**Product**
- An enclosed floor track (seventh axis) that carries a grinding robot along its cell, so that one robot serves several stations.
- Buyers are integrators who equip foundries and fabrication shops.
- 60 a year. Factory cost aim: under €20,000, without robot and cabinet.

**Performance**
- Carries 1,000 kg including the robot, whose load may hang 500 mm to either side of the centre line.
- Working travel of at least 3.2 m at 1 m/s; a 3.2 m move takes no more than 4.5 s.
- Returns to a station within 0.05 mm.
- 400 V supply, 3 kW axis drive, two shifts a day.

**Place**
- Floor space 5.6 × 0.9 m.
- Robot's mounting face no more than 600 mm above the floor.
- No more than 1,500 kg without the robot.
- Concrete floor, up to 10 mm out of level, with M16 anchors.

**Surroundings and safety**
- Abrasive dust and sparks fall on the track all shift. They must not reach guides or drive.
- People step on it during service: 1.5 kN (ISO 14122-2).
- It works inside the cell's fence and obeys the cell's two-channel stop.
- With the power off, a full-speed run to the end must be caught.

**Must fit**
- Robot foot: four M16 on a 200 mm square, and two 12 mm dowels 160 mm apart on the line of travel.
- Robot lines, to be carried along: cables of 18, 10 and 10 mm, and an 8 mm air hose.

**Maker**
- A steel fabricator with a small machine shop.
- Its mill can't take a bed as long as the travel. Its long grinder removes 0.5 mm at most.

# The design

**What the robot asks of the track**

The payload weighs 9.81 kN. Hung 500 mm off centre, it brings a side moment of 4.9 kN m. I expect about 370 kg of carriage and drive to move with it. With the rotor's inertia, the drive feels about 1,580 kg. At 1.5 m/s² a 3.2 m move takes 3.2 + 1/1.5 = 3.9 s.

The length adds up from the ends: 3,820 mm between buffers, a 690 mm carriage, two 100 mm buffers, 130 mm of backing at each end and two 15 mm end plates make 5,000 mm. Software limits leave 3,600 mm of working travel.

**Keeping dust off: the carriage wraps round a fixed roof**

Bellows would fit the length, but they catch sparks and can't be stepped on. A roof with a slot in its top lets falling dust straight in. So the roof is fixed, and the carriage reaches out under its skirts, up outside them and over the top. The skirts end 5 mm above the moving carrier plates.

The cables need a way through. A chain beside the 800 mm wide deck would add 105 mm and pass the 900 mm limit, so it runs inside. Its bracket leaves through a 51 mm side slot, which a brush closes. A gutter under the slot catches what passes.

The roof is 3 mm DC01 sheet on aluminium T-slot profiles, with four 20 mm steel frames beneath. Each sheet comes off by itself once the side sheet next to it is off and the carriage is run aside.

Below the skirts, the sides alone would stay open for 89 mm, and dust thrown up from the floor would be left to the blocks' wipers. So 2 mm side sheets stand 20 mm outside the carriage's walls, on posts welded to the floor plates, and the end plates reach out to them. They run from 5 mm over the floor to 32 mm above the skirts' edge, and their slots take up a floor 10 mm out. Three screws free each sheet, so that what falls behind it can be swept out.

**A light bed with true rails**

Two S355 box beams, 140 × 80 × 8 mm, are joined by six cross tubes. A 440 mm wide plate of equal stiffness would be 75 mm thick and weigh 1.3 t, which uses up nearly the whole mass limit.

The rails are 400 mm apart. The loaded rail carries 9.81 × 700/400 = 17.2 kN, plus 1.8 kN of carriage. With 19 kN in the middle of a 900 mm bay, the beam sees 4.3 kN m, or about 40 MPa, and sags 0.18 mm. Feet 1,500 mm apart would let it sag 0.8 mm. A 500 mm gauge would ease the rail load, but it takes the carriage to the full 900 mm.

The welded bed can still be 3 mm out after straightening, and the mill can't take it. Sending it out for milling costs money on every track. Instead, bright flat bars are ground by themselves, set to a laser on 4.5 mm of steel-filled epoxy, and screwed down. On the motor side, a strip is plug-welded to the bar and ground with it. The master rail bears on one side of the strip and the racks on the other.

Each foot has a jack screw with up to 35 mm of lift, two M16 studs and an anchored floor plate.

**Blocks and an open C**

Four long size 45 roller blocks stand 480 mm apart along the rails. The robot pad lies 90 mm off the deck's middle, so one block takes 69% of its rail's payload share and half of the carriage's: 11.8 + 0.9 = about 13 kN, against a dynamic rating of 116 kN.

The walls stand 167.5 mm outside the rails. If the deck's joints gave no help, the blocks would have to hold 11.6 kN × 0.1675 m = 1.9 kN m in roll. Each is rated for 6.3 kN m.

The carriage's sides are 30 mm carriers with 25 mm walls, striker bars and eight ribs, all in S355. They are welded, stress-relieved and then milled. Each side bears on its blocks' outer faces. The deck's screw holes take up the gauge, and dowels fix the deck to the motor side only.

**Rack drive, lying under the roof**

A ball screw fails on speed. A 50 mm screw spanning 3.9 m whirls at about 400 rpm on simple ends and 900 rpm with both ends built in, while a 40 mm lead needs 1,500 rpm. I choose a helical module 3 rack. The 20-tooth pinion moves 200 mm a turn, so a 3,000 rpm motor with a 10:1 reducer gives 1 m/s.

Rated force is 9.55 N m × 10 × 0.9 / 31.83 mm = 2.7 kN. Acceleration needs 1,580 × 1.5 = 2.4 kN. That is 76 N m at the pinion, against the reducer's rated 230 N m.

An upright motor, 235 mm long, on a reducer of at least 100 mm would put the robot's face above 600 mm. An angle reducer lets the motor lie along the bed under the roof. The reducer's plate slides in slots, and two push screws set the mesh.

**Catching a runaway**

At 1 m/s the moving mass carries 790 J. Two polyurethane buffers take 900 J in 55 mm. At full squeeze the blocks are still on their rails, with 11 mm to spare. Limit sensors act 80 mm before the buffers.

**Lines and oil**

The chain has a 150 mm radius, 8.3 times the thickest cable. It carries the robot's four lines, motor power, encoder, signals and earth. Couplings at the front of the bed and in the deck let the cell's and the robot's own lines be plugged in.

The nipples lie under the covers, so hand greasing over two shifts would be missed. A 24 V lubricator on the deck feeds the four blocks and a felt gear on the rack.

**How each family is made**

At 60 a year no tooling pays. Plates are laser- or plasma-cut, bars and tubes sawn, and sheets folded. Milling and grinding are kept mainly to faces that locate something, and on weldments they follow stress relief. Rails, blocks, racks, motor, reducer, chain, buffers and lubricator are bought.

**Assembly and service**

The bed is welded, stress-relieved, painted and levelled. Then come seats, rails, racks, buffers, cover frames and trays. The carriage's two sides go on next, followed by the deck, which is reamed and pinned in place. Cables, profiles, end plates, covers and side sheets finish it.

A 210 mm length of each rail comes off at the front. That leaves 255 mm before the buffer plate, enough to slide off a 188 mm block.

**Check against the brief**

- Payload: the worked loads and stresses are well inside the ratings; to be tested under load. The open C leans by an estimated 0.5 mrad at 5 kN m. That is the price of the closed roof; the buyer must say whether the grinding bears it.
- Travel and speed: met, with 3.6 m against 3.2 m, 1 m/s, and at most 3.9 + 0.2 = 4.1 s against 4.5 s.
- Return within 0.05 mm: to be tested, also under grinding force. Approached from both sides, a station would be missed: the reducer's 5 arcmin give 0.05 mm at the pinion and the mesh 0.08 mm, together 0.13 mm. The controller therefore ends every approach from the same side, at a creep, so that the same flanks bear each time and the 0.13 mm drops out. A move from the other side runs 2 mm past and comes back at 10 mm/s, which takes 0.2 s of the 0.6 s to spare. At the station only friction keeps those flanks together, so a grinding force above it can still push the carriage through the 0.13 mm. The buyer has yet to name that force; if friction doesn't hold it, a rail clamp must be added.
- Supply and drive: met, 400 V and 3 kW. Two shifts a day: to be tested; acceleration stays within rated force. The fatigue of the welds in bed and carriage is not worked out yet.
- Floor space: met, with 5,038 mm over the bolt heads and 850 mm over the side sheets, inside 5,600 × 900 mm.
- Mounting height: met, 514 mm, or 524 mm over a floor 10 mm out, of 600 mm allowed.
- Mass: estimated at 1,415 kg, 950 kg of bed and covers, 370 kg of carriage and 95 kg for the side sheets, their posts and the floor and end plates that reach out to them; to be weighed against 1,500 kg.
- Floor and anchors: met, with 35 mm of lift and 18 mm anchor holes.
- Dust: to be tested. Falling dust meets roof, brush and gutter. Dust thrown up from the floor meets the side sheets, which overlap the skirts by 32 mm; a floor 10 mm out and 5 mm of slot still leave 17 mm. Between skirt and side sheet, the carriage wall's way stays open at the top, 89 mm wide. The sides are to be tested too, since the carriage stirs up the dust that falls in there. If it reaches the rails, the skirts need brushes below them. Sparks can melt the slot brush's nylon bristles, so a heat-proof kind must be chosen.
- Step: to be tested at the longest bay, about 1.15 m at the rear, and on the side sheets' upper fold, where a foot can land on the way up. Before that, the bay's sag is to be worked out against the standard's 1/200 of the span.
- Two-channel stop: to be tested. The drive brakes, then torque is cut and the brake drops.
- Full-speed run with power off: the buffers hold, 790 J against 900 J. The robot's mounting is to be tested, since 2 × 22 kN on 1,580 kg means up to 28 m/s². Its bolts and the pad's M10 screws must first be calculated, once the buyer gives the robot's centre of gravity. A motor still pushing at its peak, three times rated force, adds 8,100 × 0.055 = 446 J and exceeds the buffers, so its torque must be gone before they are touched. By way of the PLC that could come too late, so the limit sensors cut it through the safety relay, at once and without the stop's braking time. They are normally closed, so a broken lead cuts it too. A held key switch bridges them for the creep back. With the drive's speed limited to 1 m/s, their 80 mm leave 80 ms for that, which is to be tested. Even with peak braking from the sensor, the carriage meets the buffers at roughly 0.4 m/s.
- Robot foot: met, with four M16 threads on a 200 mm square and two 12 mm dowel holes 160 mm apart along the travel.
- Robot lines: all four are carried. Their life is to be tested, since only 1.2 mm lies between lines in the chain, with no spare lane.
- Cost: not costed; that must be done before release, against €20,000. Standard tube, cut plate and separately ground seats serve it.

The lubricator rises 246 mm above the robot's mounting face, so the arm must keep clear of that corner. Whether the buyer's work allows this is still to be asked.

design.py (build123d, millimetres) builds the pieces and their assembly, and ends with product, the parts list, where each made piece names the folder of its shop programs. Its other words: bodies: what moves as one, the first standing still; joins: how the copies of a body hold; joints: a tree, each at 0 in the pose drawn; stops: copies that meet at the end of a range; loops: pins that close a linkage; couples: gears, screws, belts and cables; cables: drawn only; order: each copy with the way it comes from, and how far; show: about six seconds of the product at work; limp: a chain's hinge; bends: pressed aside as the other moves; carries: the load of its use; yearly: how many are made in a year; spec: the ratings, loads, sizes and flows of such a product; drives: what moves each axis; tools: tool points with their payload; unit: two parts of one bought reducer or screw; tolerances: datums, sizes and fits that matter, by piece. Part 1 of 4:

FILE: design.py
"""Enclosed floor track (seventh axis) for a grinding robot: 5 m bed, 3 kW servo, rack and pinion, 1,000 kg.

The track runs along y. The motor side is -x, the slot side +x. Places on the carriage are measured from the deck's middle.
It works inside the robot cell's fence, which guards its whole stroke.
"""
import math

from build123d import *


UP, DOWN, RIGHT, LEFT, REAR, FRONT = (0, 0, 1), (0, 0, -1), (1, 0, 0), (-1, 0, 0), (0, 1, 0), (0, -1, 0)
ON, UNDER = (Align.CENTER, Align.CENTER, Align.MIN), (Align.CENTER, Align.CENTER, Align.MAX)
SIDES = (-1, 1)

# ---- Standards: ISO metric threads, ISO 273 clearance holes, screw heads and nuts
PITCH = {4: 0.7, 5: 0.8, 6: 1, 8: 1.25, 10: 1.5, 12: 1.75, 16: 2}
TAP_DRILL = {4: 3.3, 5: 4.2, 6: 5, 8: 6.8, 10: 8.5, 12: 10.2, 16: 14}
CLEAR = {4: 4.5, 5: 5.5, 6: 6.6, 8: 9, 10: 11, 12: 13.5, 16: 17.5}
COUNTERBORE = {8: (15, 9), 10: (18, 11), 12: (20, 13)}  # diameter, depth
COUNTERSINK = {4: 9.2, 5: 11.4, 8: 18.2, 10: 22.7}
CAP_HEAD = {5: (8.5, 4), 6: (10, 5), 8: (13, 6), 10: (16, 8), 12: (18, 10), 16: (24, 14)}  # diameter, key
BUTTON_HEAD = {5: (9.5, 2.75, 3), 6: (10.5, 3.3, 4)}  # diameter, height, key
SUNK_HEAD, SUNK_KEY = 2.24, {4: 2.5, 5: 3, 8: 5, 10: 6}  # the head, in diameters; the key
NUT_FLATS = {5: 8, 8: 13, 12: 18, 16: 24, 25: 30, 32: 36}
WASHER = {5: (5.3, 10, 1), 6: (6.4, 12, 1.6), 12: (13, 24, 2.5), 16: (17, 30, 3)}
WEDGE_WASHER = (16.6, 10.7, 2)  # outside, bore, thickness of an M10 wedge-locking pair (DIN 25201)
DRILL_POINT = 0.3  # height of a 118 degree point, in diameters
LEAD_IN, REAM_STOCK, PIN_ROOM, DOWEL_OVER = 0.5, 0.2, 2, 0.012
GRIND_STOCK, CARRIAGE_STOCK = 0.5, 2  # ground off the seat bars; milled off the carriage's sides once they are welded and stress-relieved

# ---- Bed
LENGTH = 5000
END_PLATE_T, FLANGE_T = 15, 20
INNER_L = LENGTH - 2 * END_PLATE_T
BEAM_L = INNER_L - 2 * FLANGE_T
BEAM_W, BEAM_H, BEAM_WALL, BEAM_R = 80, 140, 8, 12
BEAM_X, BED_Z = 180, 24
BEAM_IN, BEAM_OUT, BEAM_TOP = BEAM_X - BEAM_W / 2, BEAM_X + BEAM_W / 2, BED_Z + BEAM_H
STATION_PITCH, STATION_COUNT = 900, 6
STATIONS = [STATION_PITCH * (k - (STATION_COUNT - 1) / 2) for k in range(STATION_COUNT)]
CROSS_W, CROSS_H, CROSS_WALL, CROSS_R = 100, 40, 6, 9  # low, so that the cable chain passes over it
CROSS_TOP = BED_Z + CROSS_H
WELD_LAND = 6  # kept free for the 4 mm fillet weld round each end of a cross tube
VENT_D, BEAM_VENT = 6, (0, 0, -BEAM_H / 2)
END_Z, END_TOP, END_STEP_Z = 6, 440, 20
END_W, FLANGE_W, END_R, NOTCH_W, NOTCH_H, NOTCH_R = 790, 550, 30, 125, 60, 6  # the end plates reach out to the side sheets
END_BOLTS = [(s * 252, z) for s in SIDES for z in (58, 128)]

# ---- Guides: size 45 roller rails with long, narrow blocks (ISO 12090-1)
RAIL_X, RAIL_W, RAIL_H, RAIL_PITCH, RAIL_BORE_D, RAIL_BORE_H = 200, 45, 38, 105, 20, 17
RAIL_HOLE_COUNT, SHORT_HOLE_COUNT = 44, 2  # a short length at the front comes off, so that a block can be slid off and changed
RAIL_L, SHORT_RAIL_L = RAIL_PITCH * RAIL_HOLE_COUNT, RAIL_PITCH * SHORT_HOLE_COUNT
RAIL_HOLES = [RAIL_PITCH * (k - (RAIL_HOLE_COUNT - 1) / 2) for k in range(RAIL_HOLE_COUNT)]
RAIL_CAP_D, RAIL_CAP_H = RAIL_BORE_D, 4
SEAT_W, RACK_SEAT_W, SEAT_BAR, SEAT_L, GROUT_T, GROUT_EDGE = 60, 100, 16, RAIL_L + 20, 4.5, 36
SEAT_T, SEAT_Z, SEAT_OUT, SEAT_PLAY = SEAT_BAR - GRIND_STOCK, BEAM_TOP + GROUT_T, RAIL_X + SEAT_W / 2, 4
RAIL_Z = SEAT_Z + SEAT_T
RAIL_THREADS = [(0, y, SEAT_T) for y in RAIL_HOLES]
SEAT_SCREW_X, SEAT_SCREW_YS = 190, [y + RAIL_PITCH / 2 for y in RAIL_HOLES[::2]]  # under the rail, between its screws
SEAT_SCREWS = [(RAIL_X - SEAT_SCREW_X, y, SEAT_T) for y in SEAT_SCREW_YS]
BEAM_SEAT_SCREWS = [(BEAM_X - SEAT_SCREW_X, y, BEAM_H / 2) for y in SEAT_SCREW_YS]
BLOCK_W, BLOCK_H, BLOCK_GAP, BLOCK_L, BLOCK_STEEL_L, BLOCK_GRID, BLOCK_THREAD = 86, 60, 8, 188, 140, (60, 80), 14
BLOCK_TOP = RAIL_Z + BLOCK_H
BLOCK_YS = (-240, 240)
BLOCK_NIPPLE = 104  # from the block's middle, toward the other block

# ---- Feet
FLOOR_W, FLOOR_L, FLOOR_T, FLOOR_R, FLOOR_X = 190, 275, 20, 20, 305
ANCHOR_D, ANCHOR_X, ANCHOR_PITCH = 18, 354, 220  # for M16 floor anchors, which are set on site and hold the robot's tilting moment
FOOT_W, FOOT_L, FOOT_T, FOOT_Z = 85, 210, 20, 35
FOOT_TOP = FOOT_Z + FOOT_T
JACK_X, STUD_PITCH, JACK_L, STUD_L = 265, 104, 110, 125  # the jack screw is threaded to its head, and raises a foot by up to 35
GUSSET_T, GUSSET_H, GUSSET_TOE, GUSSET_TOP_W, GUSSET_HOLE_D, GUSSET_HOLE_Z = 12, RAIL_Z - FOOT_TOP, 10, 36, 20, 30
FLOOR_STUDS = [(JACK_X - FLOOR_X, s * STUD_PITCH / 2, FLOOR_T) for s in SIDES]
FOOT_STUDS = [(JACK_X - BEAM_OUT, s * STUD_PITCH / 2, FOOT_T) for s in SIDES]
FOOT_JACK = (JACK_X - BEAM_OUT, 0, FOOT_T)

# ---- Travel and buffers: unbraked, payload, carriage and rotor bring 790 J at 1 m/s; a pair takes 900 J in 55 mm, with rails and rack to spare
TRAVEL, WORKING_TRAVEL, SWITCH_TRAVEL = 3820, 3600, 3660  # between the buffers, the software limits and the limit sensors
CARRIAGE_Y = -40
BUFFER_D, BUFFER_L, BUFFER_X, BUFFER_Z, BUFFER_STUD = 60, 100, 275, 231, 18
STOP_W, STOP_H, STOP_L, STOP_X, STOP_PLATE_T = 110, 55, 110, 250, 20
STOP_Y, BUFFER_Y = (INNER_L - STOP_L) / 2, INNER_L / 2 - STOP_L - STOP_PLATE_T
STOP_SCREW, END_THREAD = (208, 225), 24
STOP_THREAD = (STOP_SCREW[0] - STOP_X, STOP_SCREW[1] - RAIL_Z)

# ---- Rack and pinion: module 3, helical, 200 mm a turn
MODULE, PRESSURE_ANGLE, TOOTH_PITCH, BACKLASH = 3, 20, 10, 0.08
HELIX = math.acos(math.pi * MODULE / TOOTH_PITCH)  # 19.53 degrees
FLANK = math.atan(math.tan(math.radians(PRESSURE_ANGLE)) / math.cos(HELIX))
PINION_TEETH, FELT_TEETH, PINION_W = 20, 18, 31
PINION_R, FELT_R = (teeth * TOOTH_PITCH / math.tau for teeth in (PINION_TEETH, FELT_TEETH))
SPLINE_TEETH, SPLINE_TIP_D, SPLINE_ROOT_D = 24, 31.75, 29.25  # DIN 5480 32 x 1.25: 30 MPa on the flanks at peak torque
RACK_L, RACK_COUNT, RACK_SIZE, RACK_PITCH_LINE, RACK_HOLE_X = 1500, 3, 29, 26, 9
RACK_HOLES = [125 * (k - 5.5) for k in range(12)]
RACK_PINS, RACK_PIN_D, RACK_PIN_L = [s * 1430 / 2 for s in SIDES], 8, 36
RACK_X = -150  # its back; it lies level with the rail's rollers, so that a roll of the carriage doesn't move the pinion in its mesh
RACK_YS = [RACK_L * (k - (RACK_COUNT - 1) / 2) for k in range(RACK_COUNT)]
MESH_Z = RAIL_Z + RACK_SIZE / 2
RIDGE = (RAIL_W / 2, RAIL_X + RACK_X)  # from the rail's middle: the shoulder of the master rail, and that of the rack
DATUM_W, DATUM_T, PLUG_WELD_D = RIDGE[1] - RIDGE[0], 6, 12
PLUG_WELDS = [(0, y, DATUM_T) for y in SEAT_SCREW_YS]
RACK_SEAT_SCREWS, RACK_SEAT_PINS = ([(RIDGE[1] + RACK_HOLE_X, at + y, SEAT_T) for at in RACK_YS for y in ys] for ys in (RACK_HOLES, RACK_PINS))
RACK_PIN_DEPTH = 10

# ---- Covers, on 30-series T-slot profiles (slot 8, core for M8)
CELL, SLOT_MOUTH, SLOT_LIP, SLOT_W, SLOT_DEPTH = 30, 8.2, 2.2, 16.5, 9
TOP_PROFILE_X, TOP_PROFILE_Z, SIDE_PROFILE_X, SIDE_PROFILE_Z = 160, 415, 293, 307
PROFILE_TOP, PROFILE_OUT = TOP_PROFILE_Z + CELL / 2, SIDE_PROFILE_X + CELL / 2
COVER_T, COVER_R, COVER_BEVEL, SKIRT_Z = 3, 3, 34, 273  # the roof bears a step
SHEET_T, SHEET_R = 2, 2  # the other thin sheets
LIP_X, LIP_Z, STRIP_TOP, STRIP_BEVEL, STRIP_X = 237, 415, 364, 19, 228
SKIRT_X, ROOF_Z, SIDE_X, LEDGE_Z = PROFILE_OUT + COVER_T / 2, PROFILE_TOP + COVER_T / 2, PROFILE_OUT + SHEET_T / 2, STRIP_TOP - SHEET_T / 2
COVER_LINE = [(LIP_X, LIP_Z), (LIP_X, ROOF_Z), (COVER_BEVEL - SKIRT_X, ROOF_Z), (-SKIRT_X, ROOF_Z - COVER_BEVEL), (-SKIRT_X, SKIRT_Z)]
STRIP_LINE = [(SIDE_X, SKIRT_Z), (SIDE_X, LEDGE_Z - STRIP_BEVEL), (SIDE_X - STRIP_BEVEL, LEDGE_Z), (STRIP_X, LEDGE_Z)]
SEAM_Y, SEAM_GAP, COVER_EDGE = 1200, 1, 24
MID_COVER_L, END_COVER_L = SEAM_Y - SEAM_GAP, INNER_L / 2 - SEAM_Y - SEAM_GAP  # the middle seam lies under the carriage
MID_COVER_Y, END_COVER_Y = SEAM_Y / 2, (INNER_L / 2 + SEAM_Y) / 2
MID_SKIRT_YS, END_SKIRT_YS = ([s * (length / 2 - COVER_EDGE) for s in SIDES] for length in (MID_COVER_L, END_COVER_L))
MID_ROOF_YS, END_ROOF_YS = MID_SKIRT_YS + [0], END_SKIRT_YS + [0]
SKIRT_SCREW_ZS = [SIDE_PROFILE_Z + s * CELL / 2 for s in SIDES]
TOP_CELLS, SIDE_CELLS = 3, 2
END_SCREWS = ([(s * TOP_PROFILE_X + k * CELL, TOP_PROFILE_Z) for s in SIDES for k in (-1, 0, 1)]
              + [(s * SIDE_PROFILE_X, z) for s in SIDES for z in SKIRT_SCREW_ZS] + [(s * STOP_SCREW[0], STOP_SCREW[1]) for s in SIDES])
GUTTER_Z = SIDE_PROFILE_Z + CELL  # catches the dust that passes the slot
GUTTER_LINE = [(SIDE_X - 3, GUTTER_Z + SHEET_T / 2), (150, GUTTER_Z + SHEET_T / 2), (150, GUTTER_Z + 16)]
GUTTER_L, GUTTER_SCREWS = INNER_L / 2 - SEAM_GAP, [(SIDE_PROFILE_X, y, GUTTER_Z) for y in (-800, 0, 800)]
BRUSH_H, BRUSH_PARTED_H = LIP_Z - STRIP_TOP, 14  # under the lip: down to the strip, and where the cable hood parts it
# Side sheets, outside the carriage's walls; z is their mid-height, and their slots take up an uneven floor
SIDE_SHEET_X, SIDE_SHEET_Z, SIDE_SHEET_L, SIDE_SHEET_H, SIDE_SHEET_FOLD, SIDE_SHEET_ADJUST = FLOOR_X + FLOOR_W / 2, 155, LENGTH / 2 - SEAM_GAP, 300, 25, 10
SIDE_SHEET_LINE = [(x, s * (SIDE_SHEET_H - SHEET_T) / 2) for x, s in ((SIDE_SHEET_FOLD, -1), (SHEET_T / 2, -1), (SHEET_T / 2, 1), (SIDE_SHEET_FOLD, 1))]
POST_T, POST_W, POST_H = 10, 60, 230  # ends below the skirts, so that the strips pass over it

# ---- Cable chain, tray, cover supports and sockets
CHAIN_X, CHAIN_W, CHAIN_H, CHAIN_R, CHAIN_PITCH, CHAIN_LINKS, CHAIN_PLATE, CHAIN_BAR, CHAIN_PIN_D = 57.5, 105, 36, 150, 80, 31, 8, 5, 12
CHAIN_END_Y, CHAIN_END_L, CHAIN_FOOT_T = -10, 50, 4  # the first pin at each end; the end brackets lie in front of it
LINES = [(18, -236), (10, -202), (10, -172), (8, -146), (12, -122), (8, -108), (8, -96), (4, -78)]  # diameter, y on the bracket
LANE_GAP = (CHAIN_W - 2 * CHAIN_PLATE - sum(d for d, _ in LINES)) / (len(LINES) + 1)
LANES = [(CHAIN_X - CHAIN_W / 2 + CHAIN_PLATE + sum(d + LANE_GAP for d, _ in LINES[:k + 1]) - size / 2, size, y) for k, (size, y) in enumerate(LINES)]  # x in the chain first
ROBOT_POWER, SPINDLE, ROBOT_SIGNALS, AIR, POWER, ENCODER, SIGNALS, CARRIAGE_EARTH = LANES
TRAY_W, TRAY_H, TRAY_L, TRAY_TAB_L, TRAY_TAB_X, TRAY_RELIEF = 113, 32, STATION_PITCH - SEAM_GAP, 40, -24, 4
TRAY_LINE = [(CHAIN_X + s * (TRAY_W - SHEET_T) / 2, z) for s, z in ((-1, TRAY_H), (-1, SHEET_T / 2), (1, SHEET_T / 2), (1, TRAY_H))]
TRAY_SCREW_X, TRAY_SCREW_Y, TRAY_RELIEF_X = -12, 20, 7
TRAY_SCREWS = [(TRAY_SCREW_X, s * (STATION_PITCH / 2 - TRAY_SCREW_Y)) for s in SIDES]
CHAIN_Z = CROSS_TOP + SHEET_T + CHAIN_H / 2
CHAIN_TOP_Z = CHAIN_Z + 2 * CHAIN_R
CHAIN_SCREWS = [(CHAIN_X + s * 22, CHAIN_END_Y - 32) for s in SIDES]
CHAIN_END_X = 122
CHAIN_END_SCREWS = [(CHAIN_END_X, CHAIN_END_Y - y) for y in (12, 42)]
SUPPORT_T, SUPPORT_R, TAB_T, TAB_H, TAB_L, TAB_PITCH = 20, 5, 6, 20, 80, 56
SUPPORT_BAR_X, SUPPORT_BAR_Z, SUPPORT_POSTS = (-110, BEAM_IN - WELD_LAND), (BED_Z + 2, CROSS_TOP - 2), ((-22, 0), (118, 138))
SUPPORT_BEAM_X, SUPPORT_BEAM_Z = TOP_PROFILE_X - 1.5 * CELL - TAB_T, (407, 428)
SUPPORT_ARM_X, SUPPORT_ARM_Z = SIDE_PROFILE_X - CELL / 2 - TAB_T, (305, GUTTER_Z)
SUPPORT_SCREWS = [(x, BED_Z + CROSS_H / 2) for x in (-95, -35, 62, 122)]
SUPPORT_YS = [y - CROSS_W / 2 for y in STATIONS[1:-1]]
CROSS_TRAY_SCREWS = [(TRAY_SCREW_X, s * TRAY_SCREW_Y, CROSS_H / 2) for s in SIDES]
CROSS_SUPPORT_SCREWS = [(x, -CROSS_W / 2, 0) for x, _ in SUPPORT_SCREWS]
SOCKET_Y, SOCKET_PLATE_T, SOCKET_PLATE_TOP = STATIONS[0] - CROSS_W / 2, 6, 200  # the supply comes in by the front notch, and is plugged in with the first cover off
SOCKET_PITCH, SOCKET_ROWS, SOCKET_NOSE, SOCKET_BACK, SOCKET_NUT_H = 60, (110, 170), 40, 24, 6
SOCKETS = {lane: (15 + SOCKET_PITCH * (k - (len(row) - 1) / 2), z)
           for row, z in zip(((ROBOT_POWER, ROBOT_SIGNALS, ENCODER, SIGNALS), (SPINDLE, AIR, POWER)), SOCKET_ROWS) for k, lane in enumerate(row)}
SOCKET_THREAD = {ROBOT_POWER: 32, SPINDLE: 25, ROBOT_SIGNALS: 25, POWER: 25, ENCODER: 25, SIGNALS: 16, AIR: 16}  # all 1.5 pitch
EARTH_SCREWS, LUG_T, LUG_L, LOCK_WASHER = [(-92, 160), (122, 160)], 1, 20, (11, 6.4, 0.7)  # DIN 46234 ring lug, DIN 6798 toothed washer

# ---- Carriage
CARRIER_T, CARRIER_SEAT, CARRIER_IN, DRIVE_CARRIER_IN = 30, 6, 150, 120
CARRIER_L = 2 * (BUFFER_Y - BUFFER_L) - TRAVEL
CARRIER_Z = BLOCK_TOP - CARRIER_SEAT
CARRIER_TOP = CARRIER_Z + CARRIER_T
SHOULDER_X = RAIL_X + BLOCK_W / 2  # each carrier bears on its blocks' outer faces; the gauge is taken up at the deck's screws
STRIKER_W, STRIKER_H = 110, 35
WALL_T, WALL_H, WALL_IN, LEG_L = 25, 265, 355, 190
WALL_X, WALL_Z, LEG_Y = WALL_IN + WALL_T / 2, CARRIER_Z - STRIKER_H, (CARRIER_L - LEG_L) / 2
HAND_HOLE_L, HAND_HOLE_H, HAND_HOLE_R, HAND_HOLE_Z = 80, 70, 15, 129  # over the wall's lower edge
STRIKER_X = WALL_IN - STRIKER_W / 2
RIB_W, RIB_L = 35, 40
RIB_X, RIB_YS = WALL_IN - RIB_W / 2, [s * LEG_Y + e * (LEG_L - RIB_L) / 2 for s in SIDES for e in SIDES]  # one at each edge of a leg
DECK_W, DECK_L, DECK_T, DECK_R, REBATE_X = 800, 740, 30, 12, WALL_IN - RIB_W - 2
DECK_Z, RIB_H = WALL_Z + WALL_H - CARRIAGE_STOCK, WALL_Z + WALL_H - CARRIER_TOP
DECK_TOP = DECK_Z + DECK_T
LEG_SCREW_YS, LEG_PIN_YS, WALL_THREAD, WALL_PIN_D, WALL_PIN_L, WALL_PIN_DEPTH = (-80, 0, 80), [40], 28, 10, 40, 15
END_SCREW_YS = [s * LEG_Y + y for s in SIDES for y in LEG_SCREW_YS]
WALL_SCREW_YS = END_SCREW_YS + [-70, 0, 70]
DECK_SCREWS = [(-WALL_X, y) for y in END_SCREW_YS] + [(WALL_X, y) for y in WALL_SCREW_YS] + [(s * RIB_X, y) for s in SIDES for y in RIB_YS]
DECK_PINS = [(-WALL_X, s * (LEG_Y + y)) for s in SIDES for y in LEG_PIN_YS]  # in the motor side only
WINDOW_AT, WINDOW_W, WINDOW_L, WINDOW_R = (260, -193), 100, 125, 15
LID_AT, LID_D, LID_T, LID_HOLE, LID_SPIGOT_D, LID_SPIGOT_H, LID_SCREW_R, LID_EDGE = (103, -250), 96, 8, 62, 59, 6, 40, 1
LID_SCREWS = [(s * LID_SCREW_R, 0) for s in SIDES]
PAD_Y, PAD_W, PAD_PLATE, PAD_T, PAD_R, PAD_HOLE = 90, 270, 25, 20, 6, 90
PAD_Z, PAD_SEAT_W, PAD_SEAT_R = DECK_TOP - CARRIAGE_STOCK, PAD_W + 8, 16
PAD_SCREWS = [p for s in SIDES for e in SIDES for p in ((s * 115, e * 45), (e * 45, s * 115))]
PAD_PINS, PAD_PIN_D, PAD_PIN_L, PAD_PIN_DEPTH = [(s * 115, 0) for s in SIDES], 10, 30, 12
ROBOT_BOLTS, ROBOT_PINS, ROBOT_PIN_D = [(s * 100, e * 100) for s in SIDES for e in SIDES], [(0, s * 80) for s in SIDES], 12  # M16
UNDERPASS_Y, SLOT_UNDERPASS_Y, UNDERPASS_W, UNDERPASS_X = 126, -104, 52, (240, 347)  # let lines dip under the skirts
OIL_HOLE_D, OIL_HOLE_YS = 8, (BLOCK_YS[0] + BLOCK_NIPPLE, BLOCK_YS[1] - BLOCK_NIPPLE)
BLOCK_SCREWS = [(RAIL_X + s * BLOCK_GRID[0] / 2, y + e * BLOCK_GRID[1] / 2) for y in BLOCK_YS for s in SIDES for e in SIDES]

# ---- Drive: the servo lies under the roof, flanged to an angle reducer that carries the pinion midway between the blocks
MOTOR_W, MOTOR_PILOT, MOTOR_PCD, MOTOR_SHAFT_D, MOTOR_SHAFT_L = 130, 110, 145, 24, 50  # 130 mm servo flange (IEC 60072)
MOTOR_FLANGE_T, MOTOR_BODY_H, MOTOR_CAP = 12, 145, (112, 112, 90)
MOTOR_SCREWS = [(s * MOTOR_PCD / math.sqrt(8), e * MOTOR_PCD / math.sqrt(8)) for s in SIDES for e in SIDES]
PLUG_X, PLUG_YS, PLUG_Z, PLUG_L = 83, (-22, 22), 120, 50  # from the motor's axis and flange
PLUG_THREAD, PLUG_NOSE = 23, 10
PILOT_PLAY, SHAFT_END_PLAY = 0.04, 1  # the shaft ends short of the pinion's face, so that the end washer clamps
PINION_WASHER = (42, CLEAR[10], 5)  # outside, bore, thickness
REDUCER_X = RACK_X + RACK_PITCH_LINE + PINION_R
REDUCER_W, REDUCER_D, REDUCER_H, REDUCER_PILOT, REDUCER_PCD, REDUCER_FLANGE_T, RATIO = 120, 112, 146, 80, 130, 12, 10
INPUT_Z, INPUT_L, ADAPTER_T, BEVEL_R = 86, 120, 14, 30  # from the reducer's flange and axis to the motor's
MOTOR_Z = BLOCK_TOP + INPUT_Z
HUB_SCREW = (17, -95, INPUT_Z + 6)
REDUCER_SCREWS = [(s * REDUCER_PCD / math.sqrt(8), e * REDUCER_PCD / math.sqrt(8)) for s in SIDES for e in SIDES]
REDUCER_PLATE_STOCK, REDUCER_PLATE_T, REDUCER_PLATE_L, TAIL_X, EAR_X = 20, 18, 224, -146, 30  # its ears take the push screws
CLAMP_SCREWS, MESH_ADJUST = [(x, s * 84) for x in (-130, -86) for s in SIDES], 4
FINGER_YS, FINGER_X, BAY_X, BAY_Y = (66, 102), -30, -162, -140  # the carrier reaches round the reducer with two fingers
PUSH_W, PUSH_L, PUSH_X, PUSH_Y, PUSH_SCREW_L, PUSH_PITCH = 20, FINGER_YS[1] - FINGER_YS[0], -42, sum(FINGER_YS) / 2, 35, 22
FELT_X, FELT_Y, FELT_W, FELT_PORT = RACK_X + RACK_PITCH_LINE + FELT_R, -10 * TOOTH_PITCH, 28, 20
FELT_TOP = BLOCK_TOP - REDUCER_PLATE_T - MESH_Z
PLANET_D, SUN_D, GEAR_Z = 43.2, 10.8, (27, 47)  # pitch diameters, and the teeth's span over the flange

# ---- Cable ways, sensors and oil on the carriage
BRACKET_T, BRACKET_R, BRACKET_GAP = 3, 3, 7  # the gap over the side strips
BRACKET_Z, BRACKET_X, BRACKET_YS = STRIP_TOP + BRACKET_GAP, 314, (-298, -12)
BRACKET_TOP = BRACKET_Z + BRACKET_T
BRACKET_LINE = [(CHAIN_X + CHAIN_W / 2 + 3, BRACKET_Z + BRACKET_T / 2), (BRACKET_X, BRACKET_Z + BRACKET_T / 2), (BRACKET_X, DECK_Z - BRACKET_T / 2), (230, DECK_Z - BRACKET_T / 2)]
BRACKET_SCREWS = [(x, y) for x in (252, 296) for y in (BRACKET_YS[0] + 12, BRACKET_YS[1] - 12)]
BULKHEADS, M12_HOLE = {lane: (x, lane[2]) for lane, x in ((ROBOT_POWER, 286), (SPINDLE, 254), (ROBOT_SIGNALS, 291), (AIR, 256))}, 12.5  # for the robot
HOOD_XS, HOOD_YS, HOOD_H, HOOD_FOOT = (208, 242), (-250, -70), 23, 22  # the brush rides over it, clear of the lines
HOOD_LINE = [(y, BRACKET_TOP + SHEET_T / 2 + z) for y, z in ((HOOD_YS[0] - HOOD_H - HOOD_FOOT, 0), (HOOD_YS[0] - HOOD_H, 0), (HOOD_YS[0], HOOD_H),
                                                             (HOOD_YS[1], HOOD_H), (HOOD_YS[1] + HOOD_H, 0), (HOOD_YS[1] + HOOD_H + HOOD_FOOT, 0))]
HOOD_SCREWS = [(HOOD_XS[0] + 9, y + s * (HOOD_H + 13)) for s, y in zip(SIDES, HOOD_YS)]
RELIEF_X, RELIEF_W, RELIEF_H, RELIEF_EAR = 170, 12, 21, 16
RELIEF_SCREWS = [(RELIEF_X, y + s * RELIEF_EAR / 2) for s, y in zip(SIDES, HOOD_YS)]
DECK_EARTH = (170, -42)
CLIP_W, CLIP_WALL, CLIP_TAB, CLIP_TAB_T, CLIP_THREAD = 12, 2, 5.5, 1.6, 12  # rubber-lined clips (DIN 3016)
CLIP_OFFSET = CLIP_WALL + CLIP_TAB  # from a line's side to its clip's screw
OIL_LINE_D, LEAD_D, LEAD_R, DIP_Z = 4, 4.5, 14, CARRIER_Z + 9
# The felt gear's oil line passes the buffer in a groove in the drive carrier's front edge, behind two keeper washers
GROOVE_W, GROOVE_DEPTH, GROOVE_L, GROOVE_Z, GROOVE_END_R = 5, 9, 114, CARRIER_Z + 14, 25  # beyond its length it runs out at both ends
GROOVE_XS = [s * GROOVE_L / 2 - BUFFER_X for s in SIDES]
KEEPER_WASHER, KEEPER_OFFSET = (15, 5.3, 1.2), 45  # DIN 9021: outside, bore, thickness; they stand beside the squeezed buffer
KEEPERS = [(s * KEEPER_OFFSET - BUFFER_X, -CARRIER_L / 2, GROOVE_Z + KEEPER_WASHER[0] / 2 - CARRIER_Z) for s in SIDES]
CARRIER_CLIP = (-165, -CARRIER_L / 2, DIP_Z + OIL_LINE_D / 2 + CLIP_OFFSET - CARRIER_Z)  # holds the line clear of the carrier's corner
DUCT_X, DUCT_Y, DUCT_W, DUCT_H, DUCT_FLANGE, DUCT_L = -35, -110, 50, 22, 22, 470
DUCT_LINE = [(s * y, z) for s, y, z in ((-1, DUCT_W / 2 + DUCT_FLANGE, -SHEET_T / 2), (-1, DUCT_W / 2, -SHEET_T / 2), (-1, DUCT_W / 2, SHEET_T / 2 - DUCT_H),
                                        (1, DUCT_W / 2, SHEET_T / 2 - DUCT_H), (1, DUCT_W / 2, -SHEET_T / 2), (1, DUCT_W / 2 + DUCT_FLANGE, -SHEET_T / 2))]
DUCT_SCREWS = [(s * 200, e * (DUCT_W / 2 + 14)) for s in SIDES for e in SIDES]
SENSOR_X, SENSOR_L, SENSOR_WEB_X, SENSOR_YS, LIMIT_Z, HOME_Z = -128, 55, -101.5, (170, 230, 290), 123, 143
SENSORS = list(zip(SENSOR_YS, (LIMIT_Z, HOME_Z, LIMIT_Z)))
SENSOR_BRACKET_YS = (SENSOR_YS[0] - 20, SENSOR_YS[2] + 20)
SENSOR_BRACKET_LINE = [(-150, CARRIER_TOP + BRACKET_T / 2), (SENSOR_WEB_X, CARRIER_TOP + BRACKET_T / 2), (SENSOR_WEB_X, LIMIT_Z - 14)]
SENSOR_BRACKET_SCREWS = [(-136, y) for y in (SENSOR_YS[0], SENSOR_YS[2])]
CLIP_X, CLIP_RISE, CLIP_TOP_Z = SENSOR_WEB_X + BRACKET_T / 2, 52, 250  # two clips keep each sensor's lead off the cover supports
LEAD_CLIPS = [(CLIP_X, y - LEAD_D / 2 - CLIP_OFFSET, height) for y, z in SENSORS for height in (z + CLIP_RISE, CLIP_TOP_Z)]
FLAG_L, FLAG_H, FLAG_T, FLAG_PITCH = 150, 16, 10, 100  # a limit sensor stays on its flag through the buffers' whole stroke
FLAGS = [(SENSOR_YS[0] - (SWITCH_TRAVEL + FLAG_L) / 2, LIMIT_Z), (SENSOR_YS[1] - (WORKING_TRAVEL - FLAG_L) / 2, HOME_Z), (SENSOR_YS[2] + (SWITCH_TRAVEL + FLAG_L) / 2, LIMIT_Z)]
FLAG_SCREWS = [(y + s * FLAG_PITCH / 2, z) for y, z in FLAGS for s in SIDES]
FLAG_HOLES = [(s * FLAG_PITCH / 2, 0, FLAG_T) for s in SIDES]
BEAM_FLAG_SCREWS = [(BEAM_W / 2, y, z - BED_Z - BEAM_H / 2) for y, z in FLAG_SCREWS]
BOX_AT, BOX_SIZE, BOX_PORT_YS, BOX_SCREW_PITCH, BOX_PLUG_H, BOX_GLAND_L = (-362, 20), (30, 136, 22), (-36, -12, 12, 36), 118, 35, 14
PUMP_AT, PUMP_Z, PUMP_W, PUMP_LID_T, PUMP_TANK_H, PUMP_CAP = (-328, -265), 660, 130, 10, 128, (98, 112, 100)  # the lubricator; z is its lid's top
PUMP_OUTLET, PUMP_GAUGE, PUMP_FILLER, PUMP_PLUG = (-57, 22), (-57, 48), (-57, -46), (-48, 72)
OUTLET_H, PUMP_PLUG_L = 24, 25
STAND_X, STAND_W, STAND_H, STAND_SIDE, STAND_FOOT, STAND_FOOT_W, STAND_RELIEF = -227, 130, 186, 29, 32, 112, 10
PUMP_REACH = STAND_X - BRACKET_T / 2 - PUMP_AT[0]
STAND_SCREWS, PUMP_SCREWS = [(20, s * 44) for s in SIDES], [(s * 44, 12) for s in SIDES]  # (x, y) in its foot, and (y, z) over the lid
DISTRIBUTOR_AT, DISTRIBUTOR_SIZE, DISTRIBUTOR_SCREW_PITCH, OUTLET_XS = (-12, -228), (96, 22, 16), 80, (-27, -9, 9, 27)
DECK_OIL_HOLES, PUMP_LEAD_HOLE, PUMP_LEAD_HOLE_D = [(-339, -146), (-339, -136), (339, -112), (339, -96)], (-376, -140), 12
BOX_SCREWS = [(BOX_AT[0], BOX_AT[1] + s * BOX_SCREW_PITCH / 2) for s in SIDES]
DISTRIBUTOR_SCREWS = [(DISTRIBUTOR_AT[0] + s * DISTRIBUTOR_SCREW_PITCH / 2, DISTRIBUTOR_AT[1]) for s in SIDES]
FIXTURE_YS = [s * y for s in SIDES for y in (50, 260)]  # through striker bar and carrier: hold a welded side on the mill's risers
PUSH_SCREWS = [(PUSH_X, s * PUSH_Y + e * PUSH_PITCH / 2) for s in SIDES for e in SIDES]


# ======== Features that many pieces share

def moved(points, at):
    """The points of a pattern, with its middle put at a place."""
    return [(x + at[0], y + at[1]) for x, y in points]


def level(points, z):
    return [(x, y, z) for x, y in points]


def upright(points, y):
    """Points given as (x, z), on a face across the track."""
    return [(x, y, z) for x, z in points]


def facing(way, points):
    """A place at each point, with its z axis along way: out of the face that a hole enters or a head bears on."""
    return [Plane(point, x_dir=REAR if way[1] == 0 else RIGHT, z_dir=way).location for point in points]


def drill_depth(size, thread):
    return thread + 3 * PITCH[size]


def blind_hole(d, depth):
    """A drilled or reamed hole with the drill's point, at each current place."""
    Hole(d / 2, depth)
    with Locations((0, 0, -depth)):
        Cone(0, d / 2, DRILL_POINT * d, align=UNDER, mode=Mode.SUBTRACT)


def tapped_hole(size, thread):
    Hole(size / 2, thread)
    blind_hole(TAP_DRILL[size], drill_depth(size, thread))


def lead_in(d):
    """The chamfer at the mouth of a bore."""
    Cone(d / 2, d / 2 + LEAD_IN, LEAD_IN, align=UNDER, mode=Mode.SUBTRACT)


def pin_hole(d, depth):
    """A reamed blind hole for a dowel that goes in to a depth."""
    Hole(d / 2, depth + PIN_ROOM)
    blind_hole(d - REAM_STOCK, depth + PIN_ROOM)
    lead_in(d)


def folded(line, thickness, radius):
    """The section of a folded sheet about its middle line."""
    with BuildSketch() as section:
        with BuildLine():
            FilletPolyline(*line, radius=radius + thickness / 2)
        trace(line_width=thickness)
    return section.sketch.clean()


def slot_cavity(play=0.0, depth=SLOT_DEPTH):
    """The outline of a T-slot in a face at y = 0, or with play the nut that fits it."""
    mouth, wide, knee = SLOT_MOUTH / 2 - play, SLOT_W / 2 - 2 * play, 5
    half = [(mouth, -2 * play), (mouth, -SLOT_LIP), (wide, -SLOT_LIP), (wide, -knee), (wide - (depth - knee), -depth)]
    return [(-x, y) for x, y in half] + half[::-1]


def cell_centres(cells):
    return [CELL * (k - (cells - 1) / 2) for k in range(cells)]


def t_slot_section(cells):
    """A 30-series profile, cells wide."""
    void = [(4.6, 12.8), (4.6, 8.65), (9, 4.25), (9, -4.25), (4.6, -8.65), (4.6, -12.8)]
    with BuildSketch() as section:
        RectangleRounded(CELL * cells, CELL, 2)
        mouths = [Location((x, s * CELL / 2), 90 - s * 90) for x in cell_centres(cells) for s in SIDES] + [Location((s * CELL * cells / 2, 0), -s * 90) for s in SIDES]
        with Locations(*mouths):
            Polygon(*slot_cavity(), align=None, mode=Mode.SUBTRACT)
        with Locations(*[(x, 0) for x in cell_centres(cells)]):
            Circle(TAP_DRILL[8] / 2, mode=Mode.SUBTRACT)
        with Locations(*[(x, 0) for x in cell_centres(cells - 1)]):
            Polygon(*[(-x, y) for x, y in void], *void[::-1], align=None, mode=Mode.SUBTRACT)
    return section.sketch


def helical_gear(teeth, width):
    """Right-hand involute teeth about z, with a tooth toward -x at mid-height."""
    pitch_r = teeth * TOOTH_PITCH / math.tau
    base_r, tip_r, root_r = pitch_r * math.cos(FLANK), pitch_r + MODULE, pitch_r - 1.25 * MODULE
    twist = math.degrees(width * math.tan(HELIX) / pitch_r)

    def involute(r):
        return math.tan(math.acos(base_r / r)) - math.acos(base_r / r)

    def spot(r, middle, side):
        angle = middle + side * ((TOOTH_PITCH / 2 - BACKLASH) / (2 * pitch_r) + involute(pitch_r) - involute(max(r, base_r)))
        return r * math.cos(angle), r * math.sin(angle)

    radii = [base_r + (tip_r - base_r) * (k / 5) ** 1.5 for k in range(6)]
    with BuildSketch(Plane.XY.offset(-width / 2)) as section:
        with BuildLine():
            for k in range(teeth):
                middle = math.pi - math.radians(twist / 2) + k * math.tau / teeth
                Line(spot(root_r, middle, -1), spot(base_r, middle, -1))
                Spline(*[spot(r, middle, -1) for r in radii])
                Line(spot(tip_r, middle, -1), spot(tip_r, middle, 1))
                Spline(*[spot(r, middle, 1) for r in radii[::-1]])
                Polyline(spot(base_r, middle, 1), spot(root_r, middle, 1), spot(root_r, middle + math.tau / teeth, -1))
        make_face()
    return Solid.extrude_linear_with_rotation(section.sketch.face(), (0, 0, 0), (0, 0, width), twist)


def steps(*rows, mode=Mode.ADD):
    """A stepped round body about z, from rows of (diameter, from z, to z)."""
    for d, low, high in rows:
        with Locations((0, 0, low)):
            Cylinder(d / 2, high - low, align=ON, mode=mode)


# ======== Bed weldment and seats

def make_side_beam():
    with BuildPart() as beam:
        with BuildSketch(Plane.XZ):
            RectangleRounded(BEAM_W, BEAM_H, BEAM_R)
            RectangleRounded(BEAM_W - 2 * BEAM_WALL, BEAM_H - 2 * BEAM_WALL, BEAM_R - BEAM_WALL, mode=Mode.SUBTRACT)
        extrude(amount=BEAM_L / 2, both=True)
        with Locations(*facing(RIGHT, BEAM_FLAG_SCREWS)):
            Hole(5 / 2, BEAM_WALL)
        with Locations(*BEAM_SEAT_SCREWS):  # spotted through the seat, once that is lined up
            Hole(10 / 2, BEAM_WALL)
        with Locations(*facing(DOWN, [BEAM_VENT])):
            Hole(VENT_D / 2, BEAM_WALL)
    return beam.part


def make_cross_tube():
    with BuildPart() as tube:
        with BuildSketch(Plane.YZ):
            RectangleRounded(CROSS_W, CROSS_H, CROSS_R)
            RectangleRounded(CROSS_W - 2 * CROSS_WALL, CROSS_H - 2 * CROSS_WALL, CROSS_R - CROSS_WALL, mode=Mode.SUBTRACT)
        extrude(amount=BEAM_IN, both=True)
        with Locations(*CROSS_TRAY_SCREWS):
            Hole(5 / 2, CROSS_WALL)
        with Locations(*facing(FRONT, CROSS_SUPPORT_SCREWS)):
            Hole(8 / 2, CROSS_WALL)
    return tube.part


def cable_notch():
    with Locations((0, END_Z)):
        RectangleRounded(NOTCH_W, 2 * NOTCH_H, NOTCH_R, mode=Mode.SUBTRACT)


def make_end_flange():
    """Closes the beams; its outer face is at y = 0 and looks to the front."""
    with BuildPart() as flange:
        with BuildSketch(Plane.XZ):
            with Locations((0, END_Z)):
                Rectangle(FLANGE_W, RAIL_Z - END_Z, align=(Align.CENTER, Align.MIN))
            cable_notch()
        extrude(amount=-FLANGE_T)
        with Locations(*facing(FRONT, upright(END_BOLTS, 0))):
            Hole(16 / 2)
    return flange.part


def seat_holes():
    with Locations(*RAIL_THREADS):
        Hole(12 / 2, SEAT_T)
    with Locations(*SEAT_SCREWS):
        CounterSinkHole(CLEAR[10] / 2, COUNTERSINK[10] / 2, SEAT_T, 90)


def make_rail_seat():
    """The slot side's: its rail has no shoulder, and is lined up from the master rail."""
    with BuildPart() as seat:
        Box(SEAT_W, SEAT_L, SEAT_T, align=ON)
        seat_holes()
    return seat.part


def make_rack_seat():
    """The motor side's, ground on each side of its datum strip. x = 0 is the rail's middle."""
    with BuildPart() as seat:
        with Locations((-SEAT_W / 2, 0, 0)):
            Box(RACK_SEAT_W, SEAT_L, SEAT_T, align=(Align.MIN, Align.CENTER, Align.MIN))
        with Locations((sum(RIDGE) / 2, 0, 0)):
            Box(DATUM_W, SEAT_L, SEAT_BAR, align=ON)
        seat_holes()
        with Locations(*RACK_SEAT_SCREWS):
            Hole(8 / 2, SEAT_T)
        with Locations(*RACK_SEAT_PINS):  # drilled and reamed through the racks, once their joints are set to a gauge rack
            pin_hole(RACK_PIN_D, RACK_PIN_DEPTH)
    return seat.part


def make_datum_strip():
    """Is plug-welded on the rack seat, with no seam along its edges, and ground with it; the master rail bears on one side, the racks on the other."""
    with BuildPart() as strip:
        Box(DATUM_W, SEAT_L, DATUM_T, align=ON)
        with Locations(*PLUG_WELDS):
            Hole(PLUG_WELD_D / 2)
    return strip.part


def make_grout(inner):
    """The epoxy under a seat, from the beam's outer corner inward; the origin is the middle of the beam's section."""
    with BuildPart() as grout:
        with BuildSketch(Plane.XZ):
            with Locations((-GROUT_EDGE, BEAM_H / 2 - BEAM_WALL)):
                Rectangle(GROUT_EDGE + inner, BEAM_WALL + GROUT_T, align=Align.MIN)
            RectangleRounded(BEAM_W, BEAM_H, BEAM_R, mode=Mode.SUBTRACT)
        extrude(amount=SEAT_L / 2, both=True)
        with Locations(*BEAM_SEAT_SCREWS):
            Hole(CLEAR[10] / 2)
    return grout.part


def make_foot_plate():
    with BuildPart() as plate:
        Box(FOOT_W, FOOT_L, FOOT_T, align=(Align.MIN, Align.CENTER, Align.MIN))
        with Locations(*FOOT_STUDS):
            Hole(CLEAR[16] / 2)
        with Locations(FOOT_JACK):
            Hole(16 / 2)
    return plate.part


def make_gusset():
    with BuildPart() as gusset:
        with BuildSketch(Plane.XZ):
            Polygon((0, 0), (FOOT_W, 0), (FOOT_W, GUSSET_TOE), (GUSSET_TOP_W, GUSSET_H), (0, GUSSET_H), align=None)
            with Locations((0, GUSSET_H)):  # room for the seat's edge
                Rectangle(SEAT_OUT + SEAT_PLAY - BEAM_OUT, RAIL_Z - BEAM_TOP, align=(Align.MIN, Align.MAX), mode=Mode.SUBTRACT)
            with Locations((JACK_X - BEAM_OUT, GUSSET_HOLE_Z)):
                Circle(GUSSET_HOLE_D / 2, mode=Mode.SUBTRACT)
        extrude(amount=GUSSET_T / 2, both=True)
    return gusset.part


def make_buffer_block():
    """Props the buffer plate against the bed's end. Both ends are tapped alike, so one piece serves all four corners."""
    with BuildPart() as block:
        Box(STOP_W, STOP_L, STOP_H, align=ON)
        for s in SIDES:
            with Locations(*facing((0, s, 0), upright([STOP_THREAD], s * STOP_L / 2))):
                tapped_hole(8, END_THREAD)
    return block.part


def make_buffer_plate():
    """Stands on the beam, and backs the buffer's whole foot."""
    inner, outer, top = BUFFER_X - BUFFER_D / 2, STOP_X + STOP_W / 2, BUFFER_Z + BUFFER_D / 2
    with BuildPart() as plate:
        with BuildSketch(Plane.XZ) as outline:
            Polygon((BEAM_IN, BEAM_TOP), (BEAM_OUT + GUSSET_TOP_W, BEAM_TOP), (outer, RAIL_Z), (outer, top), (inner - STOP_H, top), (BEAM_IN, RAIL_Z), align=None)
            fillet(outline.vertices().group_by(Axis.Y)[-1].sort_by(Axis.X)[-1], BUFFER_D / 2)
        extrude(amount=STOP_PLATE_T / 2, both=True)
        with Locations(*facing(FRONT, [(BUFFER_X, 0, BUFFER_Z)])):
            Hole(12 / 2)
    return plate.part


# ======== On the bed

def make_floor_plate():
    with BuildPart() as plate:
        with BuildSketch():
            RectangleRounded(FLOOR_W, FLOOR_L, FLOOR_R)
            with Locations(*[(ANCHOR_X - FLOOR_X, s * ANCHOR_PITCH / 2) for s in SIDES]):
                Circle(ANCHOR_D / 2, mode=Mode.SUBTRACT)
        extrude(amount=FLOOR_T)
        with Locations(*FLOOR_STUDS):
            Hole(16 / 2)
    return plate.part


def make_sheet_post():
    """Welded on a floor plate, at its outer edge; a side sheet is screwed to it."""
    with BuildPart() as post:
        Box(POST_T, POST_W, POST_H, align=ON)
        with Locations(*facing(RIGHT, [(POST_T / 2, 0, SIDE_SHEET_Z - FLOOR_T)])):
            Hole(6 / 2)
    return post.part


def make_side_sheet():
    """Both edges are folded alike, so that one piece, turned over, serves all four places. Its inner face is at x = 0."""
    with BuildPart() as sheet:
        extrude(Plane.XZ * folded(SIDE_SHEET_LINE, SHEET_T, SHEET_R), amount=SIDE_SHEET_L / 2, both=True)
        with BuildSketch(Plane.YZ):
            with Locations(*[(y - LENGTH / 4, 0) for y in STATIONS if y > 0]):
                SlotCenterToCenter(SIDE_SHEET_ADJUST, CLEAR[6], rotation=90)
        extrude(amount=SHEET_T, mode=Mode.SUBTRACT)
    return sheet.part


def make_end_plate():
    """Its inner face is at y = 0; the outer looks to the front."""
    with BuildPart() as plate:
        with BuildSketch(Plane.XZ) as outline:
            with Locations((0, END_STEP_Z)):
                Rectangle(END_W, END_TOP - END_STEP_Z, align=(Align.CENTER, Align.MIN))
            fillet(outline.vertices().group_by(Axis.Y)[-1], END_R)
            with Locations((0, END_Z)):
                Rectangle(FLANGE_W, END_STEP_Z - END_Z, align=(Align.CENTER, Align.MIN))
            fillet(outline.vertices().group_by(Axis.Y)[1], NOTCH_R)
            cable_notch()
            with Locations(*END_BOLTS):
                Circle(CLEAR[16] / 2, mode=Mode.SUBTRACT)
        extrude(amount=END_PLATE_T)
        with Locations(*facing(FRONT, upright(END_SCREWS, -END_PLATE_T))):
            CounterSinkHole(CLEAR[8] / 2, COUNTERSINK[8] / 2, END_PLATE_T, 90)
    return plate.part


def make_flag():
    with BuildPart() as flag:
        Box(FLAG_L, FLAG_H, FLAG_T, align=ON)
        with Locations(*FLAG_HOLES):
            CounterSinkHole(CLEAR[5] / 2, COUNTERSINK[5] / 2, FLAG_T, 90)
    return flag.part


def socket_holes(places):
    """Diameter and place of the hole for each lane's socket."""
    return [(SOCKET_THREAD[lane] + 0.5, at) for lane, at in places.items()]


def make_socket_plate():
    """Stands on the first cross tube's front; its back face is at y = 0."""
    with BuildPart() as plate:
        with BuildSketch(Plane.XZ):
            with Locations((SUPPORT_BAR_X[0], SUPPORT_BAR_Z[0])):
                RectangleRounded(SUPPORT_BAR_X[1] - SUPPORT_BAR_X[0], SOCKET_PLATE_TOP - SUPPORT_BAR_Z[0], 5, align=Align.MIN)
            for d, at in socket_holes(SOCKETS) + [(CLEAR[8], at) for at in SUPPORT_SCREWS]:
                with Locations(at):
                    Circle(d / 2, mode=Mode.SUBTRACT)
        extrude(amount=SOCKET_PLATE_T)
        with Locations(*facing(REAR, upright(EARTH_SCREWS, 0))):
            Hole(6 / 2)
    return plate.part


def make_chain_tray():
    """Spans from one cross tube to the next, with a tab on each."""
    with BuildPart() as tray:
        extrude(Plane.XZ * folded(TRAY_LINE, SHEET_T, SHEET_R), amount=TRAY_L / 2, both=True)
        with Locations(*[(0, s * (TRAY_L - TRAY_TAB_L - TRAY_RELIEF) / 2, 0) for s in SIDES]):
            Box(2 * TRAY_RELIEF_X, TRAY_TAB_L + TRAY_RELIEF, TRAY_H, align=ON, mode=Mode.SUBTRACT)
        with Locations(*[((TRAY_TAB_X + CHAIN_X) / 2, s * (TRAY_L - TRAY_TAB_L) / 2, 0) for s in SIDES]):
            Box(CHAIN_X - TRAY_TAB_X, TRAY_TAB_L, SHEET_T, align=ON)
        with Locations(*TRAY_SCREWS, *CHAIN_SCREWS):
            Hole(CLEAR[5] / 2)
    return tray.part


def make_cover_support():
    """Stands between the paths of the drive, the chain and the slot-side carrier. Its back face is at y = 0."""
    (roof_post, side_post), floor = SUPPORT_POSTS, SUPPORT_BAR_Z[1]
    bars = [(SUPPORT_BAR_X, SUPPORT_BAR_Z), (roof_post, (floor, SUPPORT_BEAM_Z[0])), ((-SUPPORT_BEAM_X, SUPPORT_BEAM_X), SUPPORT_BEAM_Z),
            (side_post, (floor, SUPPORT_ARM_Z[0])), ((side_post[0], SUPPORT_ARM_X), SUPPORT_ARM_Z)]
    weld_relief = [(SUPPORT_BAR_X[1], floor), (side_post[1], floor), (side_post[1], CROSS_TOP + WELD_LAND)]
    with BuildPart() as support:
        with BuildSketch(Plane.XZ) as frame:
            for (left, right), (low, high) in bars:
                with Locations((left, low)):
                    Rectangle(right - left, high - low, align=Align.MIN)
            Polygon(*weld_relief, align=None, mode=Mode.SUBTRACT)
            fillet([v for v in frame.vertices() if v.X == roof_post[0] or (v.X, v.Y) in ((side_post[0], floor), (side_post[1], SUPPORT_ARM_Z[0]))], SUPPORT_R)
        extrude(amount=SUPPORT_T)
        with Locations(*facing(FRONT, upright(SUPPORT_SCREWS, 0))):
            Hole(CLEAR[8] / 2)
    return support.part


TAB_HOLES = [(0, s * TAB_PITCH / 2, TAB_T) for s in SIDES]


def make_support_tab():
    """Welded across each end of a support's arms; its face at z = 0 bears on a profile."""
    with BuildPart() as tab:
        Box(TAB_H, TAB_L, TAB_T, align=ON)
        with Locations(*TAB_HOLES):
            Hole(CLEAR[6] / 2)
    return tab.part


def t_slot_profile(cells):
    with BuildPart() as profile:
        extrude(Plane.XZ * t_slot_section(cells), amount=INNER_L / 2, both=True)
        for s in SIDES:
            with Locations(*facing((0, s, 0), [(x, s * INNER_L / 2, 0) for x in cell_centres(cells)])):
                Hole(8 / 2, END_THREAD)
    return profile.part


def make_top_profile():
    return t_slot_profile(TOP_CELLS)


def make_side_profile():
    return t_slot_profile(SIDE_CELLS)


def roof_screws(ys):
    return [(s * TOP_PROFILE_X, y, PROFILE_TOP + COVER_T) for s in SIDES for y in ys]


def skirt_screws(side, ys):
    return [(side * (PROFILE_OUT + (SHEET_T if side > 0 else COVER_T)), y, z) for y in ys for z in SKIRT_SCREW_ZS]


def cover(length, roof_ys, skirt_ys):
    with BuildPart() as sheet:
        extrude(Plane.XZ * folded(COVER_LINE, COVER_T, COVER_R), amount=length / 2, both=True)
        with Locations(*roof_screws(roof_ys)):
            Hole(CLEAR[6] / 2, COVER_T)
        with Locations(*facing(LEFT, skirt_screws(-1, skirt_ys))):
            Hole(CLEAR[6] / 2, COVER_T)
    return sheet.part


def make_mid_cover():
    return cover(MID_COVER_L, MID_ROOF_YS, MID_SKIRT_YS)


def make_end_cover():
    return cover(END_COVER_L, END_ROOF_YS, END_SKIRT_YS)


def side_strip(length, skirt_ys):
    with BuildPart() as sheet:
        extrude(Plane.XZ * folded(STRIP_LINE, SHEET_T, SHEET_R), amount=length / 2, both=True)
        with Locations(*facing(RIGHT, skirt_screws(1, skirt_ys))):
            Hole(CLEAR[6] / 2, SHEET_T)
    return sheet.part


def make_mid_strip():
    return side_strip(MID_COVER_L, MID_SKIRT_YS)


def make_end_strip():
    return side_strip(END_COVER_L, END_SKIRT_YS)

def make_gutter():
    with BuildPart() as gutter:
        extrude(Plane.XZ * folded(GUTTER_LINE, SHEET_T, SHEET_R), amount=GUTTER_L / 2, both=True)
        with Locations(*GUTTER_SCREWS):
            Hole(CLEAR[6] / 2)
    return gutter.part


# ======== Carriage

def underpass(inner, outer, y):
    with Locations(((inner + outer) / 2, y)):
        RectangleRounded(abs(outer - inner), UNDERPASS_W, 10, mode=Mode.SUBTRACT)


def block_seat(side):
    """The face and shoulder that bear on the blocks, with the holes for their screws, their oil lines and the mill's fixture."""
    Box(2 * SHOULDER_X, CARRIER_L, CARRIER_SEAT, align=ON, mode=Mode.SUBTRACT)
    with Locations(*[(side * x, y) for x, y in BLOCK_SCREWS]):
        Hole(CLEAR[10] / 2)
    with Locations(*[(side * RAIL_X, y) for y in OIL_HOLE_YS]):
        Hole(OIL_HOLE_D / 2)
    with Locations(*[(side * STRIKER_X, y) for y in FIXTURE_YS]):
        Hole(CLEAR[6] / 2)


def make_slot_carrier():
    with BuildPart() as carrier:
        with BuildSketch():
            with Locations(((WALL_IN + CARRIER_IN) / 2, 0)):
                Rectangle(WALL_IN - CARRIER_IN, CARRIER_L)
            underpass(UNDERPASS_X[0], WALL_X + WALL_T, SLOT_UNDERPASS_Y)  # open toward the wall
        extrude(amount=CARRIER_T)
        block_seat(1)
    return carrier.part


def make_drive_carrier():
    end, gap, outer, (near, far) = CARRIER_L / 2, CARRIER_L / 2 - LEG_L - 1, WALL_IN + WALL_T, FINGER_YS
    with BuildPart() as carrier:
        with BuildSketch() as outline:
            Polygon((-WALL_IN, -end), (-CARRIER_IN, -end), (-CARRIER_IN, BAY_Y), (BAY_X, BAY_Y), (BAY_X, -far), (FINGER_X, -far), (FINGER_X, -near), (BAY_X, -near),
                    (BAY_X, near), (FINGER_X, near), (FINGER_X, far), (-DRIVE_CARRIER_IN, far), (-DRIVE_CARRIER_IN, end), (-WALL_IN, end),
                    (-WALL_IN, gap), (-outer, gap), (-outer, -gap), (-WALL_IN, -gap), align=None)
            fillet(outline.vertices().filter_by_position(Axis.X, BAY_X, 0), 4)
            for s in SIDES:
                underpass(-UNDERPASS_X[0], -UNDERPASS_X[1], s * UNDERPASS_Y)
        extrude(amount=CARRIER_T)
        block_seat(-1)
        with BuildSketch():
            with Locations(*moved(CLAMP_SCREWS, (REDUCER_X, 0))):
                SlotCenterToCenter(MESH_ADJUST, CLEAR[12])
        extrude(amount=CARRIER_T, mode=Mode.SUBTRACT)
        for d, points in ((CLEAR[6], PUSH_SCREWS), (6, SENSOR_BRACKET_SCREWS), (5, BOX_SCREWS)):
            with Locations(*points):
                Hole(d / 2)
        with BuildSketch(Plane.XY.offset(GROOVE_Z - CARRIER_Z)):
            with Locations((-BUFFER_X, GROOVE_DEPTH - GROOVE_END_R - end)):
                SlotCenterToCenter(GROOVE_L, 2 * GROOVE_END_R)
        extrude(amount=GROOVE_W / 2, both=True, mode=Mode.SUBTRACT)
        with Locations(*facing(FRONT, [*KEEPERS, CARRIER_CLIP])):
            tapped_hole(5, CLIP_THREAD)
    return carrier.part


def make_striker_bar():
    """Stiffens a carrier; the two strike a buffer together with their ends."""
    with BuildPart() as bar:
        Box(STRIKER_W, CARRIER_L, STRIKER_H, align=ON)
        with Locations(*[(0, y) for y in FIXTURE_YS]):
            Hole(CLEAR[8] / 2)
    return bar.part


def wall_top(screw_ys):
    with Locations(*[(0, y, WALL_H) for y in screw_ys]):
        tapped_hole(12, WALL_THREAD)


def wall_outline(length, hand_hole_ys, height=WALL_H):
    with BuildSketch() as outline:
        Rectangle(length, height, align=(Align.CENTER, Align.MIN))
        with Locations(*[(y, HAND_HOLE_Z) for y in hand_hole_ys]):
            RectangleRounded(HAND_HOLE_L, HAND_HOLE_H, HAND_HOLE_R, mode=Mode.SUBTRACT)
    return outline.sketch


def make_side_wall():
    with BuildPart() as wall:
        extrude(Plane.YZ * wall_outline(CARRIER_L, (-LEG_Y, LEG_Y)), amount=WALL_T / 2, both=True)
        wall_top(WALL_SCREW_YS)
    return wall.part


def make_wall_leg():
    with BuildPart() as leg:
        extrude(Plane.YZ * wall_outline(LEG_L, [0]), amount=WALL_T / 2, both=True)
        wall_top(LEG_SCREW_YS)
        with Locations(*[(0, y, WALL_H) for y in LEG_PIN_YS]):  # drilled and reamed through the deck, once that is lined up and screwed down
            pin_hole(WALL_PIN_D, WALL_PIN_DEPTH)
    return leg.part


def make_corner_rib():
    with BuildPart() as rib:
        Box(RIB_W, RIB_L, RIB_H, align=ON)
        with Locations((0, 0, RIB_H)):
            tapped_hole(12, WALL_THREAD)
    return rib.part


PAD_SEAT_Z, PAD_THREAD = PAD_Z - DECK_Z, 18
DECK_PAD_SCREWS, DECK_PAD_PINS = (level(moved(points, (0, PAD_Y)), PAD_SEAT_Z) for points in (PAD_SCREWS, PAD_PINS))
